To: design team
Subject: new product, UV-C room disinfection tower

A firm that rents hygiene equipment to hospitals wants a push-along tower that disinfects an empty room with UV-C light. Its units change wards every day and hospitals every week. They ride in vans, get knocked by beds, and are wiped with disinfectant after each job. Plan on 400 a year.

What it must do:
- Treat surfaces 2 m away in a five-minute cycle.
- Run from one 230 V socket, 680 W input. The firm's cords must fit: IEC 60320 C14 at the tower, CEE 7/7 at the wall.
- Go dark if anyone enters. A dead detector, broken wire or hung controller must also darken it, or block the next cycle.
- Stop on command from the firm's 868 MHz hand remote, out in the corridor.
- Log cycles for billing and write them to a USB type A stick.

What it must stand:
- Ward doors 850 mm wide and 2,100 mm high, in any rolling position.
- A mass of no more than 45 kg.
- A 10 degree slope in any direction without tipping.
- 250 N down or 150 N forward on the handle, shared by two hands, with the base held.
- A straight bed rail swung against the lamps must not touch glass.
- A 50 N pull or push by hand on the housing must not open or break it.

Service: ward staff change a lamp without tools. The rental depot changes any electrical unit while the tower stands assembled.

Money: €3,500 works cost each, and €60,000 for all new tooling. We are a sheet-metal and tube shop, and final assembly is two fitters with hand tools.

The designer's answer:

## Four lamps from one socket

The 680 W input settles the light source first. Four 155 W lamps take 620 W and leave 60 W for ballast losses and controls; five would take 775 W. So there are four, 90 degrees apart, with two on each ballast.

Each lamp is 1,580 mm long and stands upright with its lower end 280 mm above the floor. With the cap and its screw heads the tower is 1,896 mm high, which passes the 2,100 mm door.

## Keeping bed rails off the glass

A plain reflector tube with a wire cage would protect the lamps. But the cage shades the light, and it must come off for every lamp change. I choose a mast with four fins and a concave mirror between each pair. Fins alone don't stop a rail held upright, so wire guards come back after all, with the fins to carry them. The model still lacks these guards.

The fin tips are centred 78 mm from the axis with an 8 mm radius, so a rail laid across two fins lies 78 × 0.707 + 8 = 63.2 mm out. The glass reaches 50 + 12.5 = 62.5 mm. The rail misses it by about 0.65 mm, and the glass clears the mirror by 5.5 mm.

One 6063 extrusion gives mirrors, wire ducts and screw ports in a single die. It is sawn to 1,727 mm, drilled and polished. The same shape from folded sheet would mean long seams and more fitting.

## Wide feet, narrow drum

The electrics sit low, in a drum. Castors under a round drum as wide as the door would have their swivels 340 mm from the axis, because each wheel sweeps 85 mm. Its floor would also have to sit above 144 mm castors.

Four outriggers on the diagonals put the swivels at 408 mm and let the floor hang at 62 mm between them. Width with wheels swung outward is 2 × (288.5 + 85) = 747 mm.

If the leading wheels jam, a forward push at the grip, 1,007 mm up, tips the tower at about 392 × 0.28 / 1.007 = 109 N. The drum-wide layout gives about 90 N. Both figures assume the centre of mass lies 25 mm toward the handle, which is an estimate.

Each outrigger is cut from 6 mm stainless, 70 mm wide at its single bend. With the whole weight on two castors, 196 N acts 136 mm from the leg: 26.7 N m over 420 mm³ is 64 MPa. A threefold shock off a van ramp, which is a guess, gives 190 MPa. That is too near the yield of 304, about 205 MPa, to show that the arm holds: the shock has to be measured, or the flat made 8 mm thick, which brings it to 107 MPa. A 4 mm flat would already be at 143 MPa at rest.

## A handle that leans on the mast

The grip is 357 mm in front of its uprights, so 250 N makes 89 N m. Two 16 × 3 mm tubes share it: 44.6 N m over 341 mm³ is 131 MPa. A single tube of that size would yield at 262 MPa. Straps tie the tubes to the two nearest fins at 847 mm, and the console's cable runs inside the right tube.

The 150 N push puts 150 × 0.854 = 128 N m into the mast's foot. An 8 mm mast plate takes this to four ribs, which carry it out to the outrigger posts. The drum's lid carries none of it.

## Opening the drum under a standing mast

A one-piece lid would have to rise over 1.7 m of mast, past sensors and a 450 mm grip. I split it on a diagonal, so each half lifts 21 mm and slides away sideways. Sponge tape fills the seam and a silicone collar closes the gap round mast and uprights.

Eight long screws from below hold the rim, so no cleaner finds a loose edge and no screw heads collect dirt there. The lip laps the skirt by 6 mm.

Ballasts, relays, filter, supply and control board stand on four trays in windows of the floor. Every unit unscrews from above.

## Dark unless everything agrees

Four motion sensors stand below the lamps. Each lens sees 100 degrees, so neighbours overlap by 10. Two relays in series feed the ballasts. The controller drives one; a latch drives the other, and motion, a lost sensor or a watchdog that isn't served clears it without software. Only a new start sets it again.

Before each cycle a small heater in each sensor's view must trip the latch, and each relay alone must leave the lamps dark.

The 868 MHz aerial stands on the aluminium plate that closes the mast, under a plastic cap that lets the signal through.

## What 400 a year pays for

An injection mould for a 600 mm lid could take most of the tooling money, so the lid halves are thermoformed 3 mm ABS, painted against UV-C. The chassis is laser-cut S235, welded and powder coated. Outriggers, handle tubes and the console's sheet parts are 304, polished for wiping. Injection moulds go only to the sensor housings, at 1,600 a year each. The collar and the bumpers are small pressed rubber parts.

The main bought parts are castors, lamps, sockets, ballasts, relays, filter, supply, inlet, aerial and touchscreen.

## Leads and earths

Lamp and sensor leads rise through a 50 mm hole under the mast and leave through tight grommets behind the sensors. Leads cross the ribs in grommets. The inlet's earth has its own welded stud; filter, supply, ballasts, mast and service panel each have a lead to another.

## Two fitters, hand tools

The welded chassis gets its loaded trays from below, then outriggers and castors. The trays are wired from above. The mast, already carrying brackets and sensors, drops over four pins and is screwed up through the service hatch. Handle, cap, collar and lid follow, and lamps go in last.

A lamp stands on its socket, pins down, and snaps into a spring clip at the top. A stop above it keeps the pins home until it is leant out of the clip. It then lifts off by hand.

## Check against the brief

- Surfaces at 2 m in five minutes: to be tested with the lamp guards on.
- 230 V, 680 W, C14 and CEE 7/7: connectors met; input to be measured.
- Dark on entry or fault: provided for; to be tested fault by fault.
- Remote from the corridor: to be tested.
- USB log: the console has the port; logging to be tested.
- Door: met, 747 mm wide and 1,896 mm high.
- Mass: met, 40 kg. The lamp guards and any thicker outriggers may together add no more than 5 kg.
- 10 degree slope: met on an estimated centre of mass 450 mm up. The weight shifts 79 mm, and the nearest wheel line is about 228 mm away.
- Handle loads: to be tested. The uprights reach 131 MPa by calculation; the welds and straps need a proof load.
- Rail against lamps: missed for an upright rail, to be tested for a level one. A level rail across two fins misses the glass by only 0.65 mm on nominal sizes, which bow or play in a lamp can use up. A thin rail held upright can pass between the fins and touch the glass. Before release each mirror needs a wire guard from fin to fin, well clear of the glass and unhooked by hand; its spacing and stiffness have to be worked out, and it costs some light.
- 50 N on the housing: to be tested. I estimate the lid's edge lifts up to 4.6 mm of its 6 mm lap.
- Van rides, bed knocks and disinfectant: not shown. The outriggers' shock is open, as above; drum and bumpers need a knock test, and the plastics and the polished mast a wipe test after UV-C exposure.
- Lamp change without tools: met for the bare lamps, though the one behind the console has to be drawn up between the handle's tubes. To be tried with the guards, since that lamp's guard must come out there too. Electrical units with the tower standing: met.
- €3,500 and €60,000: not costed. Parts and tooling need quotes, and 400 a year needs the two fitters' hours worked out. The thermoformed lid, the single mast extrusion and the laser-cut chassis serve them.

Trade-offs I accept, and hazards still open:
- A jammed wheel lets about 110 N pushing, or 90 N pulling, tip the tower; outriggers that filled an 850 mm door would put the wheels 51 mm further out and add only 392 × 0.051 / 1.007 = 20 N. So a label above the touchscreen warns against forcing a stuck wheel, above all at thresholds. It doesn't remove the hazard, which stays open: larger wheels and a lower grip have to be worked out, and the firm asked what push its thresholds take.
- The full 250 N on one end of the grip is not covered.
- There is no cage. The guards are to stop rails; a corner or a hand may still reach a lamp between their wires. That is unsettled until their spacing is worked out against both.
- There is no stop button on the tower; motion, the remote or the mains switch stops it.
- Only the two castors on the handle's side have brakes.
- The rim screws are reached from below, with 55 mm under the skirt, so the depot needs a short key to free the lid, and a stand to take the long screws right out.

design.py (build123d, millimetres) builds the pieces and their assembly, and ends with product, the parts list, where each made piece names the folder of its shop programs. Its other words: bodies: what moves as one, the first standing still; joins: how the copies of a body hold; joints: a tree, each at 0 in the pose drawn; holds_by: the pair that keeps a setting, or hand, or load; rolls: how it runs on the floor; cables: drawn only; order: each copy with the way it comes from, and how far; show: about six seconds of the product at work; along: threaded on before the wire is fixed; in_place: wound, tied or threaded where it sits; yearly: how many are made in a year; spec: the ratings, loads, sizes and flows of such a product; turn: leaves its place by turning. Part 1 of 3:

FILE: design.py
"""UV-C room disinfection tower: four lamps round a mirror mast, on a drum with four castors, pushed by a handle with a touchscreen."""

import math

from build123d import *


UP = (Align.CENTER, Align.CENTER, Align.MIN)
DOWN = (Align.CENTER, Align.CENTER, Align.MAX)
DIAGONALS = (225, 315, 45, 135)  # outriggers and fins: front left, front right, rear right, rear left
FACES = (270, 0, 90, 180)  # lamps and sensors: front, right, rear, left
CLEAR = {3: 3.4, 4: 4.5, 5: 5.5, 6: 6.6, 8: 9}  # clearance holes for metric screws
PITCH = {3: 0.5, 4: 0.7, 5: 0.8, 6: 1, 8: 1.25, 10: 1.5, 12: 1.75}
SHEET_T = 1.5  # thin stainless pieces; bent on a radius of one thickness
CONTACT_GRIP = 0.04  # sprung contacts on their pins
BOARD_T, WASHER_T = 1.6, 1.6
SMALL_WASHER = (4.3, 9, 0.8)  # ISO 7089 M4
LAMP_LEAD_D, SIGNAL_LEAD_D = 5, 3
BOARD_HOLE, BOARD_CORNER = 3.2, 3

# Castors
WHEEL_D, WHEEL_W = 100, 32
CASTOR_H, CASTOR_R, TRAIL = 144, 408, 35  # floor to plate top; mast axis to swivel axis; swivel axis to axle
CASTOR_PLATE, CASTOR_HOLES, CASTOR_HOLE_D, CASTOR_PLATE_T = (72, 58), (56, 44), 8.5, 3
FORK_W, FORK_TOP, FORK_NECK, FORK_END, KING_PIN, AXLE_D = 50, 6, 21, 15, 12, 8
PEDAL_PIVOT, PEDAL_TIP, PEDAL_SWING = (26, -29), (73, -35), 15
SWIVELS = (-98, -94, -84, -90)  # the way each wheel trails

# Outriggers
ARM_W, ARM_T, ARM_REACH, ARM_BEND, ARM_CORNER = 70, 6, 452, 20, 10
LEG_R, LEG_Z = 304, 55  # the leg's inner face and lower end
ARM_SCREW_Z = (77, 113)
WING_ROOT, WING_L = (336, 412), 92  # where the wing leaves a rear outrigger; its rear edge runs across the tower
HOOK_L, HOOK_H, HOOK_LAP = 105, 28, 45
BUMPER_L, BUMPER_T = 36, 3
ARM_PIN, ARM_PINS, ARM_PIN_Z, ARM_PIN_HOLE = (6, 12), 34, 95, 6.2  # two pins in each post set its leg upright

# Drum: a steel skirt under a lid in two halves, which come off round the standing mast
SKIRT_R, SKIRT_T, SKIRT_Z, SKIRT_H = 298, 2, 55, 84
SKIRT_ARC = 80.3  # from post to post
SKIRT_BREAK = 0.3  # on the long edges, which a hand meets under the drum and when the lid is off
COVER_R, COVER_T, RIM_Z, RIM_ROUND, LIP_Z, LIP_DRAFT = 303, 3, 143, 7, 133, 3  # the lip clears skirt and legs by 2
STEP_FOOT_R, STEP_FOOT_Z, STEP_R, STEP_Z, STEP_ROUND = 172, 148, 153, 168, 10
COVER_FALL = math.degrees(math.atan2(STEP_FOOT_Z - RIM_Z, COVER_R - STEP_FOOT_R))
SEAM_ANGLE, SEAM_GAP = 45, 2.2
SEAM_SEAL_T = 3  # black sponge tape fills the seam flush, squeezed by 0.8
MAST_GAP = 5  # lets the lid rise past the lamp brackets' lower screws; the collar fills it
COLLAR_GRIP, COLLAR_SLEEVE, COLLAR_RISE, COLLAR_SHED = 0.3, 2.2, 1.5, 68  # tight on mast and uprights; its top stands above the lid and slopes down to it
COLLAR_LIP_T, COLLAR_LIP_H, COLLAR_FLARE, COLLAR_NOTCH = 1.2, 4, 17, 9  # the lid's edge bends the flared lip in by 0.9
SEAM_SCREW_R, SEAM_SCREWS, SEAM_SCREW_OFF, STEP_SCREW_R = 232, 76, 10, 113  # a pair of screws beside each end of the seam, and one before each sensor
STEP_HOLE, SEAM_HOLE, COVER_LIFT = 5, 6, 12  # the wide holes take up the weldment's and the lid's scatter
COVER_WASHER, COVER_WASHER_SET = (4.3, 9, 1.5), 1.25  # rubber-faced: they seal the holes, and keep the screws tight on the plastic
LAP, LAP_CORNER = (104, 40), 4  # strips and ledges under the seam
RIM_SCREW_R, RIM_SCREW_ANGLE, RIM_SCREW_L = 283, 20, 75  # two screws in each bay hold the lid's rim down from below
RIM_POST_D, RIM_POST_WALL, RIM_POST_H, RIM_BLOCK = 8, 1.5, 64, (20, 30)
INSERT_D, INSERT_L, INSERT_HOLE, INSERT_HEAD = 5.7, 6, 5.6, (7.2, 0.8)  # headed, M4
INLET_PLATE, INLET_PLATE_CORNER, INLET_Z = (56, 66), 6, 98  # a flat for the mains inlet, welded into the rear of the skirt
SKIRT_SCREW_ANGLE, SKIRT_SCREW_Z = -28, (76, 122)  # two heads on the right panel
LEAD_CLIP_T, LEAD_CLIP_W, LEAD_CLIP_SCREW, LEAD_CLIP_L = 1.2, 10, 9.5, 14.5  # the P-clips that they hold
WIRE_HOLE = 50  # under the mast

# Chassis
FLOOR_R, FLOOR_T, FLOOR_Z = SKIRT_R - SKIRT_T, 4, 62
DECK = FLOOR_Z + FLOOR_T
HATCH_D, PANEL_D, PANEL_SCREW_R, PANEL_T = 228, 270, 126, 2
BAY_R, BAY, BAY_CORNER = 200, (256, 86), 8  # a window between each two ribs, closed from below by a tray that carries the electrics
TRAY, TRAY_T, TRAY_HOLES = (272, 118), 4, (140, 102)
TRAY_Z = FLOOR_Z - TRAY_T
VENT, VENT_PITCH, VENT_COUNT, VENT_X = (70, 4), 9, 5, 98  # slots each side of the control board let the buzzer's warning out
DRAIN, DRAINS, PANEL_DRAIN_D, PANEL_DRAIN_R = (12, 4), (232, 80), 3, 108  # in the corners of the other three bays, and round the hatch
THICK_T = 8  # mast plate and posts
POST_R, POST_W, POST_H = LEG_R - THICK_T, 50, 76  # to its inner face
MAST_PLATE_R, MAST_PLATE_W, MAST_PLATE_WAIST, LUG_W = 140, 56, 62, 20
MAST_Z = STEP_Z - COVER_T - COVER_LIFT
MAST_PLATE_Z = MAST_Z - THICK_T
MAST_PIN, MAST_PIN_R = (10, 30), 60  # one in the duct of each fin
RIB_R, RIB_TABS, RIB_TAB_L, RIB_TAB_H, SLOT_PLAY = 120, (150, 255), 24, 3.5, 0.25
RIB_HOLES, RIB_HOLE_Z, RIB_HOLE_D = (165, 235), 100, 20

# Electrics on the trays
BALLAST_BODY, BALLAST_L, BALLAST_HOLES = (66, 190, 53), 248, (46, 234)
BALLAST_BLOCK_Y, BALLAST_BLOCK_H = 102, 18
RELAY_AT, RELAY_BODY, RELAY_HOLES, RELAY_H = ((58, BAY_R), (106, BAY_R)), (34, 50, 41), 62, 52
RELAY_TABS, RELAY_COIL_Y = (8, (6, 18)), -16
FILTER_AT, FILTER_BODY, FILTER_HOLES, FILTER_TABS = (-12, 194), (45, 46, 29), 58, (10, 32, 20)
SUPPLY_AT, SUPPLY_BODY, SUPPLY_HOLES, SUPPLY_PITCH = (-87, BAY_R), (51, 78, 28), 63, 7.62
FLANGE_T = 1.5  # mounting flanges of ballasts, relays, filter and supply
EARTH_STUDS = {"inlet": (-72, 274, DECK, 0), "filter": (-122, 253, DECK, 0), "supply": (-58, 126, DECK, 180), "right ballast": (265, 35, DECK, 90), "left ballast": (-265, 35, DECK, 90),
               "mast": (38, -130, DECK, 130), "hatch": (-38, -130, DECK, 50), "panel": (-55, -75, FLOOR_Z, 90)}  # with the way that each ring terminal points; the last stands on the service panel
MAST_EARTH_Z, RING_L, SMALL_RING_L = 201, 20, 16
INLET_CUT, INLET_SCREWS, INLET_SOCKET, INLET_SWITCH = (27.5, 47.5), 40, -13.5, 14  # IEC 60320 C14 with fuse and switch
CONTROL_AT, CONTROL_SIZE, CONTROL_HOLES, CONTROL_LIFT = (0, -BAY_R), (136, 84), (126, 74), 8
CONTROL_PLUGS = {"supply": (-60, -14), "left fault": (-60, 8), "aerial": (-38, 31), "left sensor": (-25, 34), "rear sensor": (-9, 34), "front sensor": (7, 34), "right sensor": (23, 34),
                 "console": (44, 34), "right fault": (60, 16), "first relay": (60, -2), "second relay": (60, -20)}

# Mast
MAST_TOP = 1880
MAST_L = MAST_TOP - MAST_Z
FIN_R, FIN_T = 78, 16  # to the middle of a fin's round tip
MIRROR_FLOOR, MIRROR_ROUND = 32, 28
MAST_WALL, MAST_PAD, MAST_PORT, PORT_MOUTH, PORT_WALL, PORT_THREAD = 2.5, 4, 6.8, 3.4, 3.4, 24
GROMMET_HOLE = 10
CAP_D, CAP_ROUND, CAP_DRAFT, CAP_SCREW_R = 186, 6, 8, 62
CAP_T, CAP_PLATE_D, CAP_PLATE_T, CAP_LIFT = 2, 180, 4, 8
CAP_H = CAP_PLATE_T + CAP_LIFT + CAP_T
AERIAL_D, AERIAL_H, AERIAL_THREAD, AERIAL_STUD, AERIAL_HOLE = 48, 7, 12, 16, 12.5  # stands on the cap plate, under the plastic cap; its nut passes over an SMA plug

# Lamps
LAMP_R, LAMP_Z, LAMP_L, LAMP_D = 50, 280, 1580, 25  # tube and base lie behind a straight edge laid across two fins
LAMP_BASE_D, LAMP_BASE_L, LAMP_SEAL_D, LAMP_SEAL_L = 26, 18, 22, 14
LAMP_PINS, LAMP_PIN_D, LAMP_PIN_L = (6.3, 7.9), 2.35, 7  # four-pin single-ended germicidal base
SOCKET_H, SOCKET_SCREWS, SOCKET_FLANGE_T, SOCKET_HOLE = 30, 36, 4, 12
SHELF_Z = LAMP_Z - SOCKET_H
LAMP_OUT = LAMP_R - MIRROR_FLOOR
SHELF_T, BACK_LEG_W, BRACKET_RISE, BRACKET_DROP, BRACKET_LOW_LEG, BRACKET_FACE_W = 2, 18, 45, 60, 20, 66
BRACKET_SCREW_Z = (37, -72)
LAMP_LEAD_Z = 232
CLIP_Z, CLIP_H, CLIP_T, CLIP_SCREWS = 1858, 30, 0.5, 16
CLIP_BEND, CLIP_SPLAY, CLIP_WRAP, CLIP_FLARE, CLIP_LIP, CLIP_JAW = 2.5, 78, 30, 50, 3, 12.4
LAMP_STOP_L = 20  # stands out over the lamp's end, so that the pins can't leave the socket until the lamp is out of its clip

# Motion sensors
SENSOR_R, SENSOR_Z, SENSOR_D, SENSOR_H = 69, 230, 80, 23  # to its back
SENSOR_BACK_D, SENSOR_SEAM, SENSOR_WALL = 68, 7, 2
LENS_D, LENS_FLANGE, LENS_RISE = 38, 42, 3
SENSOR_SCREWS, SENSOR_BOARD_D, BOSS_D, BOSS_PILOT = 54, 64, 6, 2.3
SENSOR_PLUG_Y, SENSOR_PLUG_HOLE, SENSOR_COLLAR_D, SENSOR_COLLAR_H, SENSOR_COLLAR_HOLE = -14, 14, 17, 10, 17.6
SENSOR_GROMMET_L, SENSOR_GROMMET_SQUEEZE = 5, 0.7  # shuts the collar behind the lead's plug
PYRO_H = 6  # the sensor's window above its board
HEATER_R, HEATER_ANGLE, HEATER_RISE = 6.3, -60, 8.5  # the test heater stands before the window, 37 degrees off its axis, where it hides only the drum; to one side, it warms the two elements unequally
HEATER_BODY, HEATER_PITCH, HEATER_WIRE, HEATER_HOLE = (1.6, 3.6), 7.62, 0.5, 0.7  # DIN 0204
SENSOR_RIM_GAP, TONGUE_PLAY, TONGUE_PILOT, TONGUE_H, TONGUE_T = 0.2, 0.15, 1, 3.7, 1.2  # the back's tongue enters the bezel
SEAL_CORD, SEAL_GLAND, HOUSING_SEAL_D = 1.5, 1.2, 73  # O-rings round the tongue and the lens, squeezed by a fifth
SENSOR_LEAD_Z = SENSOR_Z + SENSOR_PLUG_Y

# Handle
UPRIGHT_R, UPRIGHT_D, UPRIGHT_WALL = 100, 16, 3
UPRIGHT_X = UPRIGHT_R * math.sqrt(0.5)
CREST_Z, UPRIGHT_BEND, SLOPE = 1042, 125, 9
GRIP_D, GRIP_WALL, GRIP_OUT, GRIP_BOW, GRIP_ANGLE, GRIP_END = 22, 2, 215, 520, 32, 82
UPRIGHT_HOLE = 16.2  # in the grip and the feet
FOOT, FOOT_T, FOOT_SCREWS, FOOT_SET = (54, 27), 6, 34, 1  # the tube ends just short of the foot's sole
UPRIGHT_Z = MAST_Z + FOOT_SET
STRAP_Z, STRAP_H, STRAP_T, STRAP_END, STRAP_SCREW_R, STRAP_SCREWS = 847, 82, 2, 58, 66, 52
PAD_W, PAD_SQUEEZE, SLEEVE_D, SLEEVE_HOLE, SLEEVE_HEAD = 12, 0.4, 7, 7.2, (12, 1.8)
SLEEVE_L, SLEEVE_THREAD = STRAP_T + FIN_T, 14
UPRIGHT_RISE = CREST_Z - UPRIGHT_BEND - UPRIGHT_Z
UPRIGHT_RUN = GRIP_OUT - GRIP_BOW + math.sqrt(GRIP_BOW**2 - UPRIGHT_X**2)

# Console: x across, y up the slope from the end of the uprights' bend, z from their middle plane
CONSOLE_Y, CONSOLE_LIP, CONSOLE_CORNER, CONSOLE_SCREW_Y = (-196, -8), 9, 4, (-135, -20)
CONSOLE_HALF = UPRIGHT_X + UPRIGHT_D / 2
SCREEN_Y, BEZEL, BEZEL_H, BEZEL_CORNER, BEZEL_ROUND, WINDOW, WINDOW_BEVEL = -116, (152, 136), 10, 6, 3, (116, 88), 1.5
SCREEN, SCREEN_T, SCREEN_POCKET, POCKET_H, POCKET_CORNER = (127, 99), 6, (128, 100), 8, 4
GASKET_T, GASKET_W, GASKET_CORNER = 1.5, 4.5, 2  # one under the screen and one on it
SCREEN_LIFT = (POCKET_H - SCREEN_T) / 2
BEZEL_HOLES, BEZEL_THREAD = (100, 118), 5.5
LABEL, LABEL_T, LABEL_Y = (130, 28), 0.25, -28  # between the bezel and the plate's upper edge
BOX_W, BOX_Y, BOX_SLOT, BOX_SLOT_Y, BOX_SLOT_Z = 144, (-185, -18), (52, 3), (-138, -68), -17
DISPLAY_SIZE, DISPLAY_DROP, USB_WINDOW, USB_RISE = (112, 130), 45, (16, 9), 3.5  # USB type A
DISPLAY_Z = UPRIGHT_D / 2 - DISPLAY_DROP - BOARD_T
BOX_Z = DISPLAY_Z - CONTROL_LIFT - SHEET_T
DISPLAY_PLUGS = {"console": (32, 46), "screen": (-32, 20)}
TUBE_HOLE, TUBE_BUSH_BORE, SCREEN_LEAD_HOLE = 9.5, 8, 16  # the console lead's lower plug, JST GH, is 7.5 across its corners
CONSOLE = Location((0, -UPRIGHT_X - UPRIGHT_BEND * (1 + math.sin(math.radians(SLOPE))), CREST_Z - UPRIGHT_BEND * (1 - math.cos(math.radians(SLOPE)))), (SLOPE, 0, 0))


def grid(a, b):
    return [(i * a / 2, j * b / 2) for i in (-1, 1) for j in (-1, 1)]


def polar(r, angle):
    return r * math.cos(math.radians(angle)), r * math.sin(math.radians(angle))


def strip(t, start, heading, path):
    """Section of a bent strip, along its middle line: a number is a straight, (angle, inside radius) a bend to the left."""
    with BuildSketch() as section:
        with BuildLine():
            at = Vector(start)
            for step in path:
                way = Vector(polar(1, heading))
                if isinstance(step, tuple):
                    JernArc(at, way, step[1] + t / 2, step[0])
                    at += Vector(polar(2 * (step[1] + t / 2) * math.sin(math.radians(abs(step[0])) / 2), heading + step[0] / 2))
                    heading += step[0]
                else:
                    Line(at, at + way * step)
                    at += way * step
        trace(line_width=t)
    return section.sketch


# Sections of the bent pieces, in XZ
ARM_SECTION = (ARM_T, (LEG_R + ARM_T / 2 - CASTOR_R, LEG_Z - CASTOR_H), 90, [CASTOR_H - ARM_BEND - LEG_Z, (-90, ARM_BEND), ARM_REACH - LEG_R - ARM_T - ARM_BEND])
SHELF_RUN = SENSOR_R - MIRROR_FLOOR - 4 * SHELF_T
LAMP_BRACKET_SECTION = (SHELF_T, (SHELF_T / 2, BRACKET_RISE), -90, [BRACKET_RISE - SHELF_T, (90, SHELF_T), SHELF_RUN, (-90, SHELF_T), BRACKET_DROP - 4 * SHELF_T, (-90, SHELF_T), SHELF_RUN, (90, SHELF_T), BRACKET_LOW_LEG - SHELF_T])
STRAP_SECTION = (STRAP_T, (STRAP_END - UPRIGHT_R, -(UPRIGHT_D + STRAP_T) / 2), 0, [UPRIGHT_R - STRAP_END, (180, UPRIGHT_D / 2), UPRIGHT_R - STRAP_END])
CONSOLE_LEG = CONSOLE_LIP + UPRIGHT_D / 2 - SHEET_T
CONSOLE_SECTION = (SHEET_T, (-CONSOLE_HALF - SHEET_T / 2, -CONSOLE_LIP), 90, [CONSOLE_LEG, (-90, SHEET_T), 2 * (CONSOLE_HALF - SHEET_T), (-90, SHEET_T), CONSOLE_LEG])


def clip_section():
    """Two jaws that wrap the lamp's end cap past its middle, with flared lips as a lead-in; the lamp goes in and out with about 25 N."""
    splay, jaw, corner = math.radians(CLIP_SPLAY), CLIP_JAW + CLIP_T / 2, CLIP_BEND + CLIP_T / 2
    leg = (LAMP_OUT - jaw * math.cos(splay) - CLIP_T / 2 - corner * (1 - math.cos(splay))) / math.sin(splay)
    back = (jaw - corner) * math.sin(splay) - leg * math.cos(splay)
    half = [(CLIP_SPLAY, CLIP_BEND), leg, (CLIP_WRAP, CLIP_JAW), 1, (-CLIP_FLARE, CLIP_BEND), CLIP_LIP]
    at, heading = Vector(back, CLIP_T / 2), 0
    for step in half:
        turn, run = (step[0], (2 * step[1] + CLIP_T) * math.sin(math.radians(abs(step[0])) / 2)) if isinstance(step, tuple) else (0, step)
        at, heading = at + Vector(polar(run, heading + turn / 2)), heading + turn
    return CLIP_T, (-at.X, at.Y), -heading, [*half[::-1], 2 * back, *half]


# ---------------------------------------------------------------- chassis

BAYS = [Rot(0, 0, a - 90) * Pos(0, BAY_R) for a in FACES]  # control, right ballast, mains, left ballast
TRAY_SCREWS = [tuple((bay * Pos(*at)).position)[:2] for bay in BAYS for at in grid(*TRAY_HOLES)]
BALLAST_SCREWS = [(side * BAY_R + x, y) for side in (1, -1) for x, y in grid(*BALLAST_HOLES)]
RELAY_SCREWS = [(x, y + side * RELAY_HOLES / 2) for x, y in RELAY_AT for side in (-1, 1)]
FILTER_SCREWS = [(FILTER_AT[0] + side * FILTER_HOLES / 2, FILTER_AT[1]) for side in (-1, 1)]
PANEL_SCREWS = [polar(PANEL_SCREW_R, a) for a in FACES]
SUPPLY_SCREWS = [(SUPPLY_AT[0] + side * SUPPLY_HOLES / 2, SUPPLY_AT[1]) for side in (-1, 1)]
CONTROL_SCREWS = [(CONTROL_AT[0] + x, CONTROL_AT[1] + y) for x, y in grid(*CONTROL_HOLES)]
FLOOR_M4 = TRAY_SCREWS + PANEL_SCREWS
RIM_ANGLES = [a + side * RIM_SCREW_ANGLE for a in FACES for side in (-1, 1)]  # four under the right half, then four under the left
RIM_SCREWS = [polar(RIM_SCREW_R, a) for a in RIM_ANGLES]
RIM_BORE = RIM_POST_D - 2 * RIM_POST_WALL
RIM_BLOCK_Z = DECK + RIM_POST_H + INSERT_HEAD[1]
RIM_BLOCK_H = RIM_Z + (COVER_R - RIM_SCREW_R) * math.tan(math.radians(COVER_FALL)) - COVER_T / math.cos(math.radians(COVER_FALL)) - RIM_BLOCK_Z
MAST_SCREWS = [polar(FIN_R, a) for a in DIAGONALS]
MAST_PINS = [polar(MAST_PIN_R, a) for a in DIAGONALS]
HANDLE_FEET = [polar(UPRIGHT_R, a) for a in DIAGONALS[:2]]
FEET = [Pos(*at) * Rot(0, 0, a + 90) for at, a in zip(HANDLE_FEET, DIAGONALS)]
HANDLE_SCREWS = [tuple((foot * Pos(side * FOOT_SCREWS / 2, 0)).position)[:2] for foot in FEET for side in (-1, 1)]
STEP_SCREWS = [polar(STEP_SCREW_R, a) for a in FACES]
LEG_PINS = [(side * ARM_PINS / 2, ARM_PIN_Z) for side in (-1, 1)]
LAP_SCREWS = [(side * SEAM_SCREWS / 2, SEAM_SCREW_OFF) for side in (-1, 1)]
# On the lid's top at each end of the seam, from the middle of the step; x runs along the seam
SEAM_ENDS = [Location((side * SEAM_SCREW_R, 0, STEP_FOOT_Z - STEP_Z - (SEAM_SCREW_R - STEP_FOOT_R) * math.tan(math.radians(COVER_FALL))), (0, side * COVER_FALL, 0)) for side in (1, -1)]
LEDGE_DROP = 2 * COVER_T + FLOOR_T

# The holes of each tray about its middle, by thread
BALLAST_TRAY = {4: grid(*BALLAST_HOLES[::-1])}
CONTROL_TRAY = {3: grid(*CONTROL_HOLES)}
MAINS_TRAY = {4: [(x, y - BAY_R) for x, y in RELAY_SCREWS + FILTER_SCREWS + SUPPLY_SCREWS]}


def make_chassis_plate():
    with BuildPart() as plate:
        with BuildSketch():
            Circle(FLOOR_R)
            for a in DIAGONALS[:2]:
                Rectangle(2 * POST_R, POST_W - 2 * SKIRT_T, rotation=a)  # flats for the posts
            Circle(HATCH_D / 2, mode=Mode.SUBTRACT)
            with Locations(*BAYS):
                RectangleRounded(*BAY, BAY_CORNER, mode=Mode.SUBTRACT)
            for r in RIB_TABS:
                with PolarLocations(r, 4, 45):
                    Rectangle(RIB_TAB_L + SLOT_PLAY, FLOOR_T + SLOT_PLAY, mode=Mode.SUBTRACT)
        extrude(amount=FLOOR_T)
        for spots, d in ((FLOOR_M4, 4), (RIM_SCREWS, RIM_BORE)):
            with Locations(*spots):
                Hole(d / 2)
    return plate.part


def tray(holes, vented=False):
    with BuildPart() as plate:
        with BuildSketch():
            RectangleRounded(*TRAY, BAY_CORNER)
            if vented:
                with GridLocations(2 * VENT_X, 0, 2, 1), GridLocations(VENT_PITCH, 0, VENT_COUNT, 1):
                    SlotOverall(*VENT, rotation=90, mode=Mode.SUBTRACT)
            else:
                with GridLocations(*DRAINS, 2, 2):
                    SlotOverall(*DRAIN, mode=Mode.SUBTRACT)
        extrude(amount=TRAY_T)
        for d, spots in {CLEAR[4]: grid(*TRAY_HOLES), **holes}.items():
            with Locations(*spots):
                Hole(d / 2)
    return plate.part


def make_ballast_tray():
    return tray(BALLAST_TRAY)


def make_control_tray():
    return tray(CONTROL_TRAY, vented=True)


def make_mains_tray():
    return tray(MAINS_TRAY)


def make_chassis_rib():
    """Carries the mast plate on its inner shoulder and a ledge on its back, and ends at the outrigger post; x is the distance from the mast axis."""
    seat, ledge = MAST_PLATE_Z - DECK, Pos(0, 0, STEP_Z - DECK) * SEAM_ENDS[0] * Pos(0, 0, -LEDGE_DROP)
    outer, middle, inner = [(p.X, p.Z) for p in ((ledge * Pos(side * LAP[0] / 2, 0)).position for side in (1, 0, -1))]
    with BuildPart() as rib:
        with BuildSketch():
            Polygon((RIB_R, 0), (POST_R, 0), (POST_R, SKIRT_Z + POST_H - DECK), outer, inner, (MAST_PLATE_R + 6, seat + 3), (MAST_PLATE_R + SLOT_PLAY, seat + 3),
                    (MAST_PLATE_R + SLOT_PLAY, seat), (RIB_R, seat), align=None)
            with Locations(*[(r, 0) for r in RIB_TABS]):
                Rectangle(RIB_TAB_L, 2 * FLOOR_T)  # these tabs fill their slots, flush with the drum's underside
            with Locations(Location(middle, -COVER_FALL)):
                Rectangle(RIB_TAB_L, 2 * RIB_TAB_H)
            with Locations(*[(POST_R, z - DECK) for z in ARM_SCREW_Z]):
                RectangleRounded(20, 12, 3, mode=Mode.SUBTRACT)  # room for the tap and the screws' tips
            with Locations(*[(r, RIB_HOLE_Z - DECK) for r in RIB_HOLES]):
                Circle(RIB_HOLE_D / 2, mode=Mode.SUBTRACT)
        extrude(amount=FLOOR_T)
    return rib.part


def cross(reach, width, waist):
    """Four arms on the diagonals, joined by flats at waist from the middle."""
    root = waist * math.sqrt(2) - width / 2
    corners = [Vector(u, v).rotate(Axis.Z, a) for a in sorted(DIAGONALS) for u, v in ((root, -width / 2), (reach, -width / 2), (reach, width / 2), (root, width / 2))]
    return [(p.X, p.Y) for p in corners]


def near(vertices, r):
    return [v for v in vertices if math.hypot(v.X, v.Y) < r]


def make_mast_plate():
    """Mast and handle stand on its bare top; its four lugs carry the lid's step."""
    with BuildPart() as plate:
        with BuildSketch() as outline:
            Polygon(*cross(MAST_PLATE_R, MAST_PLATE_W, MAST_PLATE_WAIST), align=None)
            fillet([v for v in outline.vertices() if math.hypot(v.X, v.Y) > MAST_PLATE_R], 10)
            for turn in (0, 90):
                SlotCenterToCenter(2 * STEP_SCREW_R, LUG_W, rotation=turn)
            fillet(near(outline.vertices(), FIN_R), 6)
            Circle(WIRE_HOLE / 2, mode=Mode.SUBTRACT)
        extrude(amount=THICK_T)
        for spots, d in ((MAST_SCREWS, CLEAR[8]), (MAST_PINS, MAST_PIN[0]), (HANDLE_SCREWS, 6), (HANDLE_FEET[1:], TUBE_HOLE), (STEP_SCREWS, 4)):
            with Locations(*spots):
                Hole(d / 2)
    return plate.part


def make_outrigger_post():
    with BuildPart() as post:
        with BuildSketch():
            Rectangle(POST_W, POST_H, align=(Align.CENTER, Align.MIN))
        extrude(amount=THICK_T)
        with Locations(*[(0, z - SKIRT_Z) for z in ARM_SCREW_Z]):
            Hole(8 / 2)
        with Locations(*[(x, z - SKIRT_Z) for x, z in LEG_PINS]):
            Hole(ARM_PIN[0] / 2)
    return post.part


INLET_WINDOW = (INLET_PLATE[1] + SLOT_PLAY, INLET_PLATE[0] + SLOT_PLAY)


def skirt_panel(window=False, screws=()):
    """A quarter of the drum's wall, about the mast axis; its middle faces +x."""
    with BuildPart() as panel:
        with BuildSketch():
            with BuildLine():
                CenterArc((0, 0), SKIRT_R - SKIRT_T / 2, -SKIRT_ARC / 2, SKIRT_ARC)
            trace(line_width=SKIRT_T)
        extrude(amount=SKIRT_H)
        chamfer(panel.edges().filter_by(GeomType.CIRCLE), SKIRT_BREAK)
        if window:
            with BuildSketch(Plane(radial(0, SKIRT_R, INLET_Z - SKIRT_Z))):
                RectangleRounded(*INLET_WINDOW, INLET_PLATE_CORNER)
            extrude(amount=-4 * SKIRT_T, mode=Mode.SUBTRACT)
        for z in screws:
            with Locations(radial(SKIRT_SCREW_ANGLE, SKIRT_R, z - SKIRT_Z)):
                Hole(CLEAR[4] / 2, 2 * SKIRT_T)
    return panel.part


def make_skirt_panel():
    return skirt_panel()


def make_right_panel():
    return skirt_panel(screws=SKIRT_SCREW_Z)


def make_inlet_panel():
    return skirt_panel(window=True)


def make_seam_ledge():
    with BuildPart() as ledge:
        with BuildSketch():
            RectangleRounded(*LAP, LAP_CORNER)
            Rectangle(RIB_TAB_L + SLOT_PLAY, FLOOR_T + SLOT_PLAY, mode=Mode.SUBTRACT)
        extrude(amount=FLOOR_T)
        with Locations(*LAP_SCREWS):
            Hole(4 / 2)
    return ledge.part


def make_inlet_plate():
    """Fills the inlet panel's window; the weld all round shuts the wall, and earths the plate and the inlet's screws. x points up."""
    with BuildPart() as plate:
        with BuildSketch():
            RectangleRounded(*INLET_PLATE, INLET_PLATE_CORNER)
            RectangleRounded(*INLET_CUT, 1.5, mode=Mode.SUBTRACT)  # IEC 60320 C14 inlet with switch
        extrude(amount=FLOOR_T)
        with GridLocations(INLET_SCREWS, 0, 2, 1):
            Hole(3 / 2)
    return plate.part


def make_rim_post():
    """Guides a rim screw to its insert, which the screw then clamps on the post's end."""
    with BuildPart() as post:
        Cylinder(RIM_POST_D / 2, RIM_POST_H, align=UP)
        Hole(RIM_BORE / 2)
    return post.part


def make_service_panel():
    with BuildPart() as panel:
        Cylinder(PANEL_D / 2, PANEL_T, align=UP)
        with Locations(*PANEL_SCREWS):
            Hole(CLEAR[4] / 2)
        with PolarLocations(PANEL_DRAIN_R, 8, 22.5):
            Hole(PANEL_DRAIN_D / 2)
    return panel.part


def cover_section(lip_z=LIP_Z):
    """Half section of the lid, from the mast axis to the lip's edge; y is the height above the step."""
    corners = [(0, 0), (STEP_R, 0), (STEP_FOOT_R, STEP_FOOT_Z - STEP_Z), (COVER_R, RIM_Z - STEP_Z), (COVER_R + (RIM_Z - lip_z) * math.tan(math.radians(LIP_DRAFT)), lip_z - STEP_Z)]
    ways = [math.atan2(b[1] - a[1], b[0] - a[0]) for a, b in zip(corners, corners[1:])]
    turns = [b - a for a, b in zip(ways, ways[1:])]
    rounds = (STEP_ROUND, STEP_ROUND, RIM_ROUND)
    leads = [0, *(r * math.tan(abs(t) / 2) for r, t in zip(rounds, turns)), 0]
    path = []
    for k, (a, b) in enumerate(zip(corners, corners[1:])):
        path.append(math.dist(a, b) - leads[k] - leads[k + 1])
        if k < len(turns):
            path.append((math.degrees(turns[k]), rounds[k] - COVER_T * (turns[k] < 0)))
    return COVER_T, (0, -COVER_T / 2), 0, path


def radial(angle, r, z, side=0):
    """A place r out from the mast axis, whose z points outward and whose y points up."""
    return Rot(0, 0, angle) * Location(Plane((r, side, z), x_dir=(0, 1, 0), z_dir=(1, 0, 0)))


OPENING_REACH = (UPRIGHT_R, UPRIGHT_R, FIN_R, FIN_R)  # on each diagonal, to the middle of the upright or of the fin's tip


def mast_outline(grow, reaches=OPENING_REACH, turn=0):
    """Round the mast and both uprights, grown all round."""
    with BuildSketch() as outline:
        Polygon(*cross(FIN_R, FIN_T + 2 * grow, MIRROR_FLOOR + grow), rotation=turn, align=None)
        fillet(near(outline.vertices(), FIN_R), MIRROR_ROUND - grow)
        for a, reach in zip(DIAGONALS, reaches):
            SlotCenterPoint(polar(reach / 2, a + turn), polar(reach, a + turn), FIN_T + 2 * grow)
    return outline.sketch


def cover_opening():
    """x runs along the seam."""
    return mast_outline(MAST_GAP, turn=-SEAM_ANGLE)


def cover_holes(side):
    """(place, diameter): the left half (side 1) lies on the right half's lap strips, and has the seam's screws."""
    return [(Pos(*polar(STEP_SCREW_R, side * a)), STEP_HOLE) for a in (45, 135)] + [(end * Pos(*at), SEAM_HOLE) for end in SEAM_ENDS for at in LAP_SCREWS] * (side > 0)


def cover(side):
    with BuildPart() as half:
        with BuildSketch(Plane.XZ):
            add(strip(*cover_section()))
        revolve(axis=Axis.Z)
        split(bisect_by=Plane((0, side * SEAM_GAP / 2, 0), z_dir=(0, side, 0)))
        extrude(cover_opening(), amount=-COVER_T, dir=(0, 0, 1), mode=Mode.SUBTRACT)
        for place, d in cover_holes(side):
            with Locations(place):
                Hole(d / 2, 2 * COVER_T)
    return half.part


def make_left_cover():
    return cover(1)


def make_right_cover():
    return cover(-1)


def make_lap_strip():
    with BuildPart() as lap:
        with BuildSketch():
            RectangleRounded(*LAP, LAP_CORNER)
        extrude(amount=COVER_T)
        with Locations(*LAP_SCREWS):
            Hole(SEAM_HOLE / 2)
    return lap.part


def make_rim_block():
    """Glued under the lid, whose fall its top follows; x points outward."""
    with BuildPart() as block:
        Box(*RIM_BLOCK, 2 * RIM_BLOCK_H, align=UP)
        split(bisect_by=Plane(Location((0, 0, RIM_BLOCK_H), (0, COVER_FALL, 0))), keep=Keep.BOTTOM)
        Hole(INSERT_HOLE / 2)
    return block.part


def seam_seal(start):
    """Tape on the right half's edge, from the collar to the lip; drawn at its free thickness."""
    with BuildPart() as seal:
        with BuildSketch(Plane.XZ):
            add(strip(*cover_section()))
            split(bisect_by=Plane.YZ.offset(start + FIN_T / 2 + MAST_GAP))
        extrude(amount=SEAM_SEAL_T / 2, both=True)
    return seal.part


COLLAR_LEVEL = STEP_Z - MAST_Z  # the lid's top, above the collar's foot
COLLAR_LIP_Z = COLLAR_LEVEL - COLLAR_LIP_H


def collar_head():
    """The collar above the edge of its lip, as a solid."""
    with BuildPart() as head:
        with BuildSketch(Plane.XY.offset(COLLAR_LIP_Z)):
            add(mast_outline(MAST_GAP + COLLAR_LIP_H * math.tan(math.radians(COLLAR_FLARE))))
        extrude(amount=COLLAR_LIP_H, taper=COLLAR_FLARE)
        extrude(head.faces().sort_by(Axis.Z)[-1], amount=COLLAR_RISE, taper=COLLAR_SHED)
    return head.part


def make_mast_collar():
    """Stands on the mast plate and seals the lid's opening. It is slit through the rear flute and out of each eye, wrapped round mast and uprights, and its slits are glued; they aren't drawn"""
    with BuildPart() as collar:
        add(collar_head())
        with BuildSketch(Plane.XY.offset(COLLAR_LIP_Z)):
            add(mast_outline(MAST_GAP + COLLAR_LIP_H * math.tan(math.radians(COLLAR_FLARE)) - COLLAR_LIP_T))
        extrude(amount=COLLAR_LIP_H - 1, taper=COLLAR_FLARE, mode=Mode.SUBTRACT)
        extrude(mast_outline(COLLAR_SLEEVE), amount=COLLAR_LEVEL)
        with BuildSketch():
            add(mast_outline(-COLLAR_GRIP, [FIN_R] * 4))
            with Locations(*HANDLE_FEET):
                Circle(UPRIGHT_D / 2 - COLLAR_GRIP)
        extrude(amount=COLLAR_LEVEL + COLLAR_RISE, mode=Mode.SUBTRACT)
        with Locations(*FEET):  # over the handle's feet and their welds
            Box(FOOT[0], 2 * (UPRIGHT_R - FIN_R) - FIN_T / 2, COLLAR_NOTCH, align=UP, mode=Mode.SUBTRACT)
    return collar.part


# ---------------------------------------------------------------- outriggers and castors

# (place, diameter) in a leg's outer face, about the swivel axis
LEG_HOLES = [(Location((LEG_R + ARM_T - CASTOR_R, y, z - CASTOR_H), (0, 90, 0)), d) for spots, d in (([(0, z) for z in ARM_SCREW_Z], CLEAR[8]), (LEG_PINS, ARM_PIN_HOLE)) for y, z in spots]


def wing_corners(side):
    """The wing of a rear outrigger, about the swivel axis."""
    inner, outer = (r - CASTOR_R for r in WING_ROOT)
    run = WING_L * math.sqrt(0.5)
    return [(inner, side * ARM_W / 2), (outer, side * ARM_W / 2), (outer - run, side * (ARM_W / 2 + run))][::side]


def outrigger(side):
    """The origin is where the swivel axis meets the underside; side is that of the wing, 0 for none."""
    with BuildPart() as arm:
        with BuildSketch(Plane.XZ):
            add(strip(*ARM_SECTION))
        extrude(amount=ARM_W / 2, both=True)
        fillet(arm.edges().filter_by(Axis.Z).group_by(Axis.X)[-1], ARM_CORNER)
        fillet(arm.edges().filter_by(Axis.X).group_by(Axis.Z)[0], ARM_T)
        if side:
            with BuildSketch():
                Polygon(*wing_corners(side), align=None)
            extrude(amount=ARM_T)
        for place, d in LEG_HOLES:
            with Locations(place):
                Hole(d / 2, ARM_T)
    return arm.part


def make_front_outrigger():
    return outrigger(0)


def make_right_rear_outrigger():
    return outrigger(1)


def make_left_rear_outrigger():
    with BuildPart() as arm:
        mirror(make_right_rear_outrigger(), Plane.XZ)
    return arm.part


def make_cord_hook():
    with BuildPart() as hook:
        with BuildSketch():
            RectangleRounded(HOOK_L, HOOK_H, 3)
        extrude(amount=ARM_T)
    return hook.part


def arm_tip(grow):
    """Plan of an outrigger's last BUMPER_L, grown all round; its end lies at x = 0."""
    with BuildSketch() as tip:
        with Locations((-BUMPER_L, 0)):
            Rectangle(BUMPER_L + grow, ARM_W + 2 * grow, align=(Align.MIN, Align.CENTER))
        fillet(tip.vertices().group_by(Axis.X)[-1], ARM_CORNER + grow)
    return tip.sketch


def bumper_body():
    with BuildPart() as body:
        extrude(arm_tip(BUMPER_T), amount=ARM_T / 2 + BUMPER_T, both=True)
        fillet([e for e in body.edges() if abs(e.center().Z) > ARM_T / 2 and e.center().X > 1 - BUMPER_L], 2.5)
    return body.part


def make_tip_bumper():
    with BuildPart() as bumper:
        add(bumper_body())
        extrude(arm_tip(0), amount=ARM_T / 2, both=True, mode=Mode.SUBTRACT)
        extrude(arm_tip(-2), amount=ARM_T / 2 + BUMPER_T, both=True, mode=Mode.SUBTRACT)
    return bumper.part


AXLE = (TRAIL, 0, WHEEL_D / 2 - CASTOR_H)


def make_castor_plate():
    with BuildPart() as plate:
        with BuildSketch():
            RectangleRounded(*CASTOR_PLATE, 6)
            with GridLocations(*CASTOR_HOLES, 2, 2):
                Circle(CASTOR_HOLE_D / 2, mode=Mode.SUBTRACT)
        extrude(amount=-CASTOR_PLATE_T)
        Cylinder(FORK_W / 2 - 3, FORK_TOP - 0.1, align=DOWN)  # ball race
        Cylinder(KING_PIN / 2, 24, align=DOWN)
        with Locations((0, 0, -24)):
            Cylinder(KING_PIN / 2 + 4, 3, align=DOWN)
    return plate.part


def castor_fork(brake):
    half, (_, _, axle) = FORK_W / 2, AXLE
    with BuildPart() as fork:
        with BuildSketch(Plane.XZ):  # from the side: the legs sweep back from the head to the axle
            with BuildLine():
                front, back = [Vector(TRAIL, axle) + Vector(polar(FORK_END, a)) for a in (195, 0)]
                Polyline((-half - 4, -27), (-half - 4, -FORK_NECK), (half, -FORK_NECK))
                TangentArc(back, (half, -FORK_NECK), tangent=(0, 1))
                ThreePointArc(front, (TRAIL, axle - FORK_END), back)
                TangentArc(front, (-half - 4, -27), tangent=polar(1, 105))
            make_face()
        extrude(amount=half, both=True)
        fillet([e for e in fork.edges().filter_by(GeomType.CIRCLE) if abs(e.center().Y) > half - 1], 3)
        with BuildSketch(Plane.XY.offset(-CASTOR_H)):  # from above: the nose is round
            Circle(half - 0.2)
            Rectangle(WHEEL_D, FORK_W, align=(Align.MIN, Align.CENTER))
        extrude(amount=CASTOR_H, mode=Mode.INTERSECT)
        with Locations((0, 0, -FORK_TOP)):
            Cone(half - 0.5, half - 2, FORK_NECK - FORK_TOP, align=DOWN)
        with Locations(Location(AXLE, (90, 0, 0))):
            Cylinder(WHEEL_D / 2 + 4, WHEEL_W + 4, mode=Mode.SUBTRACT)
            Cylinder(AXLE_D / 2, WHEEL_W + 6)
        for side in (-1, 1):  # a flute down each leg
            with BuildSketch(Plane.XZ.offset(side * (half - 1))):
                SlotArc(Edge.make_three_point_arc((16, -42), (30, -68), (TRAIL, axle)), 7)
            extrude(amount=side * 2, mode=Mode.SUBTRACT)
        Cylinder(KING_PIN / 2 + 0.1, 24, align=DOWN, mode=Mode.SUBTRACT)
        with Locations((0, 0, -23.9)):
            Cylinder(KING_PIN / 2 + 4.2, 3.2, align=DOWN, mode=Mode.SUBTRACT)
        if brake:
            with Locations((PEDAL_PIVOT[0] - 7, 0, -FORK_NECK)):
                Box(40, WHEEL_W + 4, 30, align=(Align.MIN, Align.CENTER, Align.MAX), mode=Mode.SUBTRACT)
            with Locations(Location((PEDAL_PIVOT[0], 0, PEDAL_PIVOT[1]), (90, 0, 0))):
                Cylinder(2, WHEEL_W + 6)
    return fork.part


def make_castor_wheel():
    r, w = WHEEL_D / 2, WHEEL_W / 2
    with BuildPart() as wheel:
        with BuildSketch() as half:  # crowned tread, rim, dished thread guards, hub
            Polygon((AXLE_D / 2 + 0.1, 0), (r, 0), (r - 1, w), (r - 11, w), (r - 11, w - 1.5), (r - 14, w - 1.5), (r - 14, w - 4), (r - 18, w - 4), (r - 19, w - 1), (12, w + 1.9), (AXLE_D / 2 + 0.1, w + 1.9), align=None)
            fillet([v for v in half.vertices() if v.X > r - 2 and v.Y > 1], 7)
            mirror(about=Plane.XZ)
        revolve(axis=Axis.Y)
    return wheel.part


def make_castor_pedal():
    (px, pz), (tx, tz) = PEDAL_PIVOT, PEDAL_TIP
    tread = [(tx - 10, tz - 11), (tx - 9, tz - 4), (tx, tz - 2), (tx, tz + 1.5), (tx - 7, tz + 0.5)]
    pressed = Pos(px, 0, pz) * Rot(0, -PEDAL_SWING, 0) * Pos(TRAIL - px, 0, AXLE[2] - pz)
    with BuildPart() as pedal:
        with BuildSketch(Plane.XZ):  # between the legs
            Polygon((px - 5, pz - 4), (px + 26, pz - 15), *tread, (px + 8, pz + 6), (px - 3, pz + 6), (px - 5, pz + 3), align=None)
        extrude(amount=WHEEL_W / 2 + 1.8, both=True)
        with BuildSketch(Plane.XZ):  # the wedge behind them, with a lip for the toe
            Polygon((px + 8, pz + 6), (px + 26, pz - 15), *tread, align=None)
        extrude(amount=FORK_W / 2, both=True)
        with Locations(pressed * Rot(90, 0, 0)):
            Cylinder(WHEEL_D / 2 + 0.05, WHEEL_W + 1, mode=Mode.SUBTRACT)  # the shoe, which meets the tread when the pedal is down
        with Locations(Location((px, 0, pz), (90, 0, 0))):
            Cylinder(2.1, FORK_W, mode=Mode.SUBTRACT)
    return pedal.part


# ---------------------------------------------------------------- mast, lamps and sensors


def mast_section():
    """Four concave mirrors between hollow fins; each fin's tip is a screw port that opens into the wire duct."""
    with BuildSketch() as outside:
        Polygon(*cross(FIN_R, FIN_T, MIRROR_FLOOR), align=None)
        fillet(near(outside.vertices(), FIN_R), MIRROR_ROUND)
        with PolarLocations(FIN_R, 4, 45):
            Circle(FIN_T / 2)
    duct_end = FIN_R - MAST_PORT / 2 - PORT_WALL
    with BuildSketch() as duct:
        Polygon(*cross(duct_end, FIN_T - 2 * MAST_WALL, MIRROR_FLOOR - MAST_PAD), align=None)
        fillet(near(duct.vertices(), duct_end), MIRROR_ROUND)
        fillet([v for v in duct.vertices() if math.hypot(v.X, v.Y) > duct_end], 2)
        with PolarLocations(FIN_R, 4, 45):
            Circle(MAST_PORT / 2)
        with PolarLocations(duct_end, 4, 45):
            Rectangle(2 * (FIN_R - duct_end), PORT_MOUTH)
    with BuildSketch() as section:
        add(outside.sketch)
        add(duct.sketch, mode=Mode.SUBTRACT)
    return section.sketch


MAST_M4_Z = [*(SHELF_Z + z for z in BRACKET_SCREW_Z), CLIP_Z - CLIP_SCREWS / 2, CLIP_Z + CLIP_SCREWS / 2]
CAP_SCREWS = [polar(CAP_SCREW_R, a) for a in DIAGONALS]
MAST_LEAD_Z = (LAMP_LEAD_Z, SENSOR_LEAD_Z)
STRAP_SCREW_Z = (STRAP_Z - STRAP_SCREWS / 2, STRAP_Z + STRAP_SCREWS / 2)


def across_fin(angle, z, side):
    """A place beside a fin, at the strap's screws, whose z points away from the fin."""
    return Rot(0, 0, angle) * Location((STRAP_SCREW_R, side, z), (-90 if side > 0 else 90, 0, 0))


def make_mast():
    with BuildPart() as mast:
        extrude(mast_section(), amount=MAST_L)
        with Locations(*[(x, y, z) for x, y in MAST_SCREWS for z in (0, MAST_L - PORT_THREAD)]):
            Cylinder(8 / 2, PORT_THREAD, align=UP, mode=Mode.SUBTRACT)
        for heights, d in ((MAST_M4_Z, 4), (MAST_LEAD_Z, GROMMET_HOLE)):
            with Locations(*[radial(a, MIRROR_FLOOR, z - MAST_Z) for a in FACES for z in heights]):
                Hole(d / 2, MAST_PAD + 1)
        with Locations(*[across_fin(a, z - MAST_Z, FIN_T / 2) for a in DIAGONALS[:2] for z in STRAP_SCREW_Z]):
            Hole(SLEEVE_HOLE / 2, FIN_T)
        with Locations(radial(90, MIRROR_FLOOR, MAST_EARTH_Z - MAST_Z)):
            Hole(CLEAR[4] / 2, MAST_PAD + 1)
    return mast.part


def make_cap_plate():
    """Closes the mast, shades the cap from the lamps, and is the aerial's ground plane."""
    with BuildPart() as plate:
        Cylinder(CAP_PLATE_D / 2, CAP_PLATE_T, align=UP)
        for spots, d in (([(0, 0)], AERIAL_HOLE), (MAST_SCREWS, CLEAR[8]), (CAP_SCREWS, 4)):
            with Locations(*spots):
                Hole(d / 2)
    return plate.part


def cap_form(inset, below=0):
    """The cap as a solid, set in all round, and carried on below its edge."""
    lean, rim, top = math.tan(math.radians(CAP_DRAFT)), CAP_D / 2 - inset / math.cos(math.radians(CAP_DRAFT)), CAP_H - inset
    with BuildPart() as form:
        with Locations((0, 0, -below)):
            Cone(rim + below * lean, rim - top * lean, top + below, align=UP)
        fillet(form.edges().group_by(Axis.Z)[-1], CAP_ROUND - inset)
    return form.part


def make_top_cap():
    with BuildPart() as cap:
        add(cap_form(0))
        add(cap_form(CAP_T), mode=Mode.SUBTRACT)
        with Locations(*CAP_SCREWS):
            Hole(CLEAR[4] / 2)
    return cap.part


SHELF_TAPER = (5, 13)  # the shelf widens between these distances from the mast; its corners stop on the mirror's flanks under a knock

FACE_TAPER = (30, BRACKET_DROP - 2 * SHELF_T)  # the face narrows to the legs' width between these depths


def make_lamp_bracket():
    """A hat screwed to a mirror's floor by both legs: its shelf carries the lamp socket, its face the sensor. x points outward."""
    out, wide, slim, low = SENSOR_R - MIRROR_FLOOR, BRACKET_FACE_W / 2, BACK_LEG_W / 2, BRACKET_DROP + BRACKET_LOW_LEG
    with BuildPart() as bracket:
        with BuildSketch(Plane.XZ):
            add(strip(*LAMP_BRACKET_SECTION))
        extrude(amount=wide, both=True)
        with BuildSketch():
            Polygon((0, -slim), (SHELF_TAPER[0], -slim), (SHELF_TAPER[1], -wide), (out, -wide), (out, wide), (SHELF_TAPER[1], wide), (SHELF_TAPER[0], slim), (0, slim), align=None)
        extrude(amount=low, both=True, mode=Mode.INTERSECT)
        with BuildSketch(Plane.YZ):
            Polygon((wide, -FACE_TAPER[0]), (slim, -FACE_TAPER[1]), (slim, -low), (wide, -low), align=None)
            mirror(about=Plane.YZ)
        extrude(amount=out, mode=Mode.SUBTRACT)
        with Locations(Location((out, 0, SENSOR_Z - SHELF_Z), (0, 90, 0))):
            with GridLocations(0, SENSOR_SCREWS, 1, 2):
                Hole(CLEAR[3] / 2, SHELF_T)
            with Locations((-SENSOR_PLUG_Y, 0)):
                Hole(SENSOR_COLLAR_HOLE / 2, SHELF_T)
        with Locations(*[Location((SHELF_T, 0, z), (0, 90, 0)) for z in BRACKET_SCREW_Z]):
            Hole(CLEAR[4] / 2, SHELF_T)
        with Locations((LAMP_OUT, 0, 0)):
            Hole(SOCKET_HOLE / 2, SHELF_T)
            with GridLocations(0, SOCKET_SCREWS, 1, 2):
                Hole(CLEAR[3] / 2, SHELF_T)
    return bracket.part


def make_lamp_clip():
    with BuildPart() as clip:
        with BuildSketch(Plane.XZ):
            add(strip(*clip_section()))
        extrude(amount=CLIP_H / 2, both=True)
        with Locations((0, 0, CLIP_T)), GridLocations(0, CLIP_SCREWS, 1, 2):
            Hole(CLEAR[4] / 2, CLIP_T)
    return clip.part


def make_lamp_tube():
    with BuildPart() as tube:
        with Locations((0, 0, LAMP_BASE_L)):
            Cylinder(LAMP_D / 2, LAMP_L - 2 * LAMP_BASE_L, align=UP)
        with Locations((0, 0, LAMP_L / 2)):  # the sealed ends, cemented into base and ferrule
            Cylinder(LAMP_SEAL_D / 2, LAMP_L - 2 * (LAMP_BASE_L - LAMP_SEAL_L))
    return tube.part


def make_lamp_base():
    with BuildPart() as base:
        Cylinder(LAMP_BASE_D / 2, LAMP_BASE_L, align=UP)
        chamfer(base.edges().group_by(Axis.Z)[0], 1)
        with Locations((0, 0, LAMP_BASE_L)):
            Hole(LAMP_SEAL_D / 2, LAMP_SEAL_L)
        with GridLocations(*LAMP_PINS, 2, 2):
            Cylinder(LAMP_PIN_D / 2, LAMP_PIN_L, align=DOWN)
    return base.part


def make_lamp_end_cap():
    with BuildPart() as cap:
        with Locations((0, 0, LAMP_L)):
            Cylinder(LAMP_BASE_D / 2, LAMP_BASE_L, align=DOWN)
        fillet(cap.edges().group_by(Axis.Z)[-1], 1)
        with Locations(Location((0, 0, LAMP_L - LAMP_BASE_L), (180, 0, 0))):
            Hole(LAMP_SEAL_D / 2, LAMP_SEAL_L)
    return cap.part


def make_lamp_socket():
    with BuildPart() as socket:
        with BuildSketch():
            SlotCenterToCenter(SOCKET_SCREWS, 12, rotation=90)
            with GridLocations(0, SOCKET_SCREWS, 1, 2):
                Circle(CLEAR[3] / 2, mode=Mode.SUBTRACT)
        extrude(amount=SOCKET_FLANGE_T)
        Cylinder(LAMP_BASE_D / 2, SOCKET_H, align=UP)
        chamfer(socket.edges().group_by(Axis.Z)[-1], 1)
        Cylinder(SOCKET_HOLE / 2 - 0.3, SHELF_T, align=DOWN)  # the leads leave through this pilot
        with Locations((0, 0, SOCKET_H)), GridLocations(*LAMP_PINS, 2, 2):
            Cylinder((LAMP_PIN_D - CONTACT_GRIP) / 2, LAMP_PIN_L + 2, align=DOWN, mode=Mode.SUBTRACT)
    return socket.part


def sensor_dome(inset):
    """The bezel as a solid, set in all round."""
    rim, top, flat = SENSOR_D / 2 - inset, SENSOR_H - inset, LENS_FLANGE / 2 + 1
    with BuildPart() as dome:
        with BuildSketch(Plane.XZ):
            with BuildLine():
                Polyline((flat, top), (0, top), (0, SENSOR_SEAM), (rim, SENSOR_SEAM), (rim - 0.1, SENSOR_SEAM + 3))
                Spline((rim - 0.1, SENSOR_SEAM + 3), (flat, top), tangents=((-0.05, 1), (-1, 0)), tangent_scalars=(1, 1.1))
            make_face()
        revolve(axis=Axis.Z)
    return dome.part


def make_sensor_bezel():
    with BuildPart() as bezel:
        add(sensor_dome(0))
        add(sensor_dome(SENSOR_WALL), mode=Mode.SUBTRACT)
        with Locations((0, 0, SENSOR_H - SENSOR_WALL)):
            Cone(LENS_D / 2 + 0.1, LENS_D / 2, SENSOR_WALL, align=UP, mode=Mode.SUBTRACT)
        with Locations((0, 0, SENSOR_SEAM)), GridLocations(SENSOR_SCREWS, 0, 2, 1):
            Cone(BOSS_D / 2 - 0.1, BOSS_D / 2 + 0.1, SENSOR_H - SENSOR_SEAM - SENSOR_WALL - 0.2, align=UP)
            Cone(BOSS_PILOT / 2 + 0.05, BOSS_PILOT / 2 - 0.05, 12.5, align=UP, mode=Mode.SUBTRACT)
    return bezel.part


SENSOR_RIM = SENSOR_SEAM - SENSOR_RIM_GAP
SEAL_SEAT_R = SENSOR_D / 2 - SENSOR_WALL - SEAL_GLAND
LENS_SHOULDER = SENSOR_H - SENSOR_WALL - SEAL_GLAND


def sensor_dish():
    """The sensor's back as a solid, up to its rim."""
    with BuildPart() as dish:
        with BuildSketch(Plane.XZ):
            Polygon((0, 0), (SENSOR_BACK_D / 2, 0), (SENSOR_D / 2 - 0.1, SENSOR_RIM - 1.6), (SENSOR_D / 2, SENSOR_RIM), (0, SENSOR_RIM), align=None)
        revolve(axis=Axis.Z)
    return dish.part


def make_sensor_back():
    pilot, step, top, bore = SENSOR_D / 2 - SENSOR_WALL - TONGUE_PLAY, SENSOR_RIM + TONGUE_PILOT, SENSOR_RIM + TONGUE_H, SEAL_SEAT_R - TONGUE_T
    with BuildPart() as back:
        add(sensor_dish())
        with BuildSketch(Plane.XZ):  # the tongue: a pilot for the bezel, then the O-ring's seat with its lead-in
            Polygon((0, SENSOR_RIM), (pilot, SENSOR_RIM), (pilot - 0.05, step), (SEAL_SEAT_R, step), (SEAL_SEAT_R - 0.05, top - 0.4), (SEAL_SEAT_R - 0.3, top), (0, top), align=None)
        revolve(axis=Axis.Z)
        with BuildSketch(Plane.XZ) as hollow:
            Polygon((0, SENSOR_WALL), (SENSOR_BACK_D / 2 - 0.7, SENSOR_WALL), (bore - 0.1, SENSOR_WALL + 1.9), (bore, top), (0, top), align=None)
            fillet([v for v in hollow.vertices() if v.X > 1 and v.Y < SENSOR_RIM], 1)
        revolve(axis=Axis.Z, mode=Mode.SUBTRACT)
        with GridLocations(SENSOR_SCREWS, 0, 2, 1):
            Cone(BOSS_D / 2 + 0.3, BOSS_D / 2 + 0.2, SENSOR_SEAM - BOARD_T, align=UP)
        fillet([e for e in back.edges(Select.LAST) if abs(e.center().Z - SENSOR_WALL) < 0.01 and e.length < SENSOR_D / 2], 0.6)
        with GridLocations(SENSOR_SCREWS, 0, 2, 1):
            Cone(BOARD_HOLE / 2, BOARD_HOLE / 2 + 0.1, SENSOR_SEAM - BOARD_T, align=UP, mode=Mode.SUBTRACT)
        with Locations((0, SENSOR_PLUG_Y, -SENSOR_COLLAR_H)):  # a collar passes through the bracket, and houses the lead's plug and grommet
            Cone(SENSOR_COLLAR_D / 2 - 0.12, SENSOR_COLLAR_D / 2, SENSOR_COLLAR_H, align=UP)
            Cone(SENSOR_PLUG_HOLE / 2, SENSOR_PLUG_HOLE / 2 + 0.15, SENSOR_COLLAR_H + SENSOR_WALL, align=UP, mode=Mode.SUBTRACT)
    return back.part


def make_sensor_lens():
    with BuildPart() as lens:
        with BuildSketch(Plane.XZ):
            with BuildLine():
                r, f = LENS_D / 2 - 0.2, LENS_FLANGE / 2
                Polyline((r, SENSOR_H), (r, LENS_SHOULDER), (f, LENS_SHOULDER), (f, SENSOR_SEAM), (f - 1, SENSOR_SEAM), (f - 1, LENS_SHOULDER - 1), (r - 1, LENS_SHOULDER - 1), (r - 1, SENSOR_H - 0.7))
                TangentArc((0, SENSOR_H + LENS_RISE - 1), (r - 1, SENSOR_H - 0.7), tangent=(1, 0))
                Line((0, SENSOR_H + LENS_RISE - 1), (0, SENSOR_H + LENS_RISE))
                TangentArc((0, SENSOR_H + LENS_RISE), (r, SENSOR_H), tangent=(1, 0))
            make_face()
        revolve(axis=Axis.Z)
    return lens.part


HEATER = Pos(*polar(HEATER_R, HEATER_ANGLE)) * Rot(0, 0, HEATER_ANGLE + 90)  # on the sensor board


def make_sensor_board():
    with BuildPart() as board:
        Cylinder(SENSOR_BOARD_D / 2, BOARD_T, align=UP)
        with GridLocations(SENSOR_SCREWS, 0, 2, 1):
            Hole(BOARD_HOLE / 2)
        with Locations(HEATER), GridLocations(HEATER_PITCH, 0, 2, 1):
            Hole(HEATER_HOLE / 2)
    return board.part


def make_test_heater():
    """A resistor on long legs; flats swaged in them stand on the board and set its height."""
    high, half, tail = PYRO_H + HEATER_RISE, HEATER_PITCH / 2, BOARD_T + 1
    with BuildPart() as heater:
        with BuildLine(Plane.XZ) as legs:
            FilletPolyline((-half, -tail), (-half, high), (half, high), (half, -tail), radius=2 * HEATER_WIRE)
        with BuildSketch(Plane.XY.offset(-tail)), Locations((-half, 0)):
            Circle(HEATER_WIRE / 2)
        sweep(path=legs.line)
        with Locations(Location((0, 0, high), (0, 90, 0))):
            Cylinder(HEATER_BODY[0] / 2, HEATER_BODY[1])
        with GridLocations(HEATER_PITCH, 0, 2, 1):
            Box(1.2, 0.3, 1, align=UP)
    return heater.part


def make_aerial():
    with BuildPart() as aerial:
        Cylinder(AERIAL_D / 2, AERIAL_H, align=UP)
        fillet(aerial.edges().group_by(Axis.Z)[-1], 2)
        Cylinder(AERIAL_THREAD / 2, AERIAL_STUD, align=DOWN)
    return aerial.part


# ---------------------------------------------------------------- handle and console

ON_UPRIGHT = Pos(0, UPRIGHT_X, -UPRIGHT_Z) * CONSOLE  # the console's frame, from an upright's lower end
TUBE_HOLE_Y = SCREEN_Y + DISPLAY_PLUGS["console"][1] + 2


def upright_holes(side):
    """(place, diameter): tapped holes for the console plate on the outer side; the right tube lets the cable out on its inner side."""
    holes = [(ON_UPRIGHT * Location((side * UPRIGHT_D / 2, y, 0), (0, side * 90, 0)), 4) for y in CONSOLE_SCREW_Y]
    return holes + [(ON_UPRIGHT * Location((-UPRIGHT_D / 2, TUBE_HOLE_Y, 0), (0, -90, 0)), TUBE_HOLE)] * (side > 0)
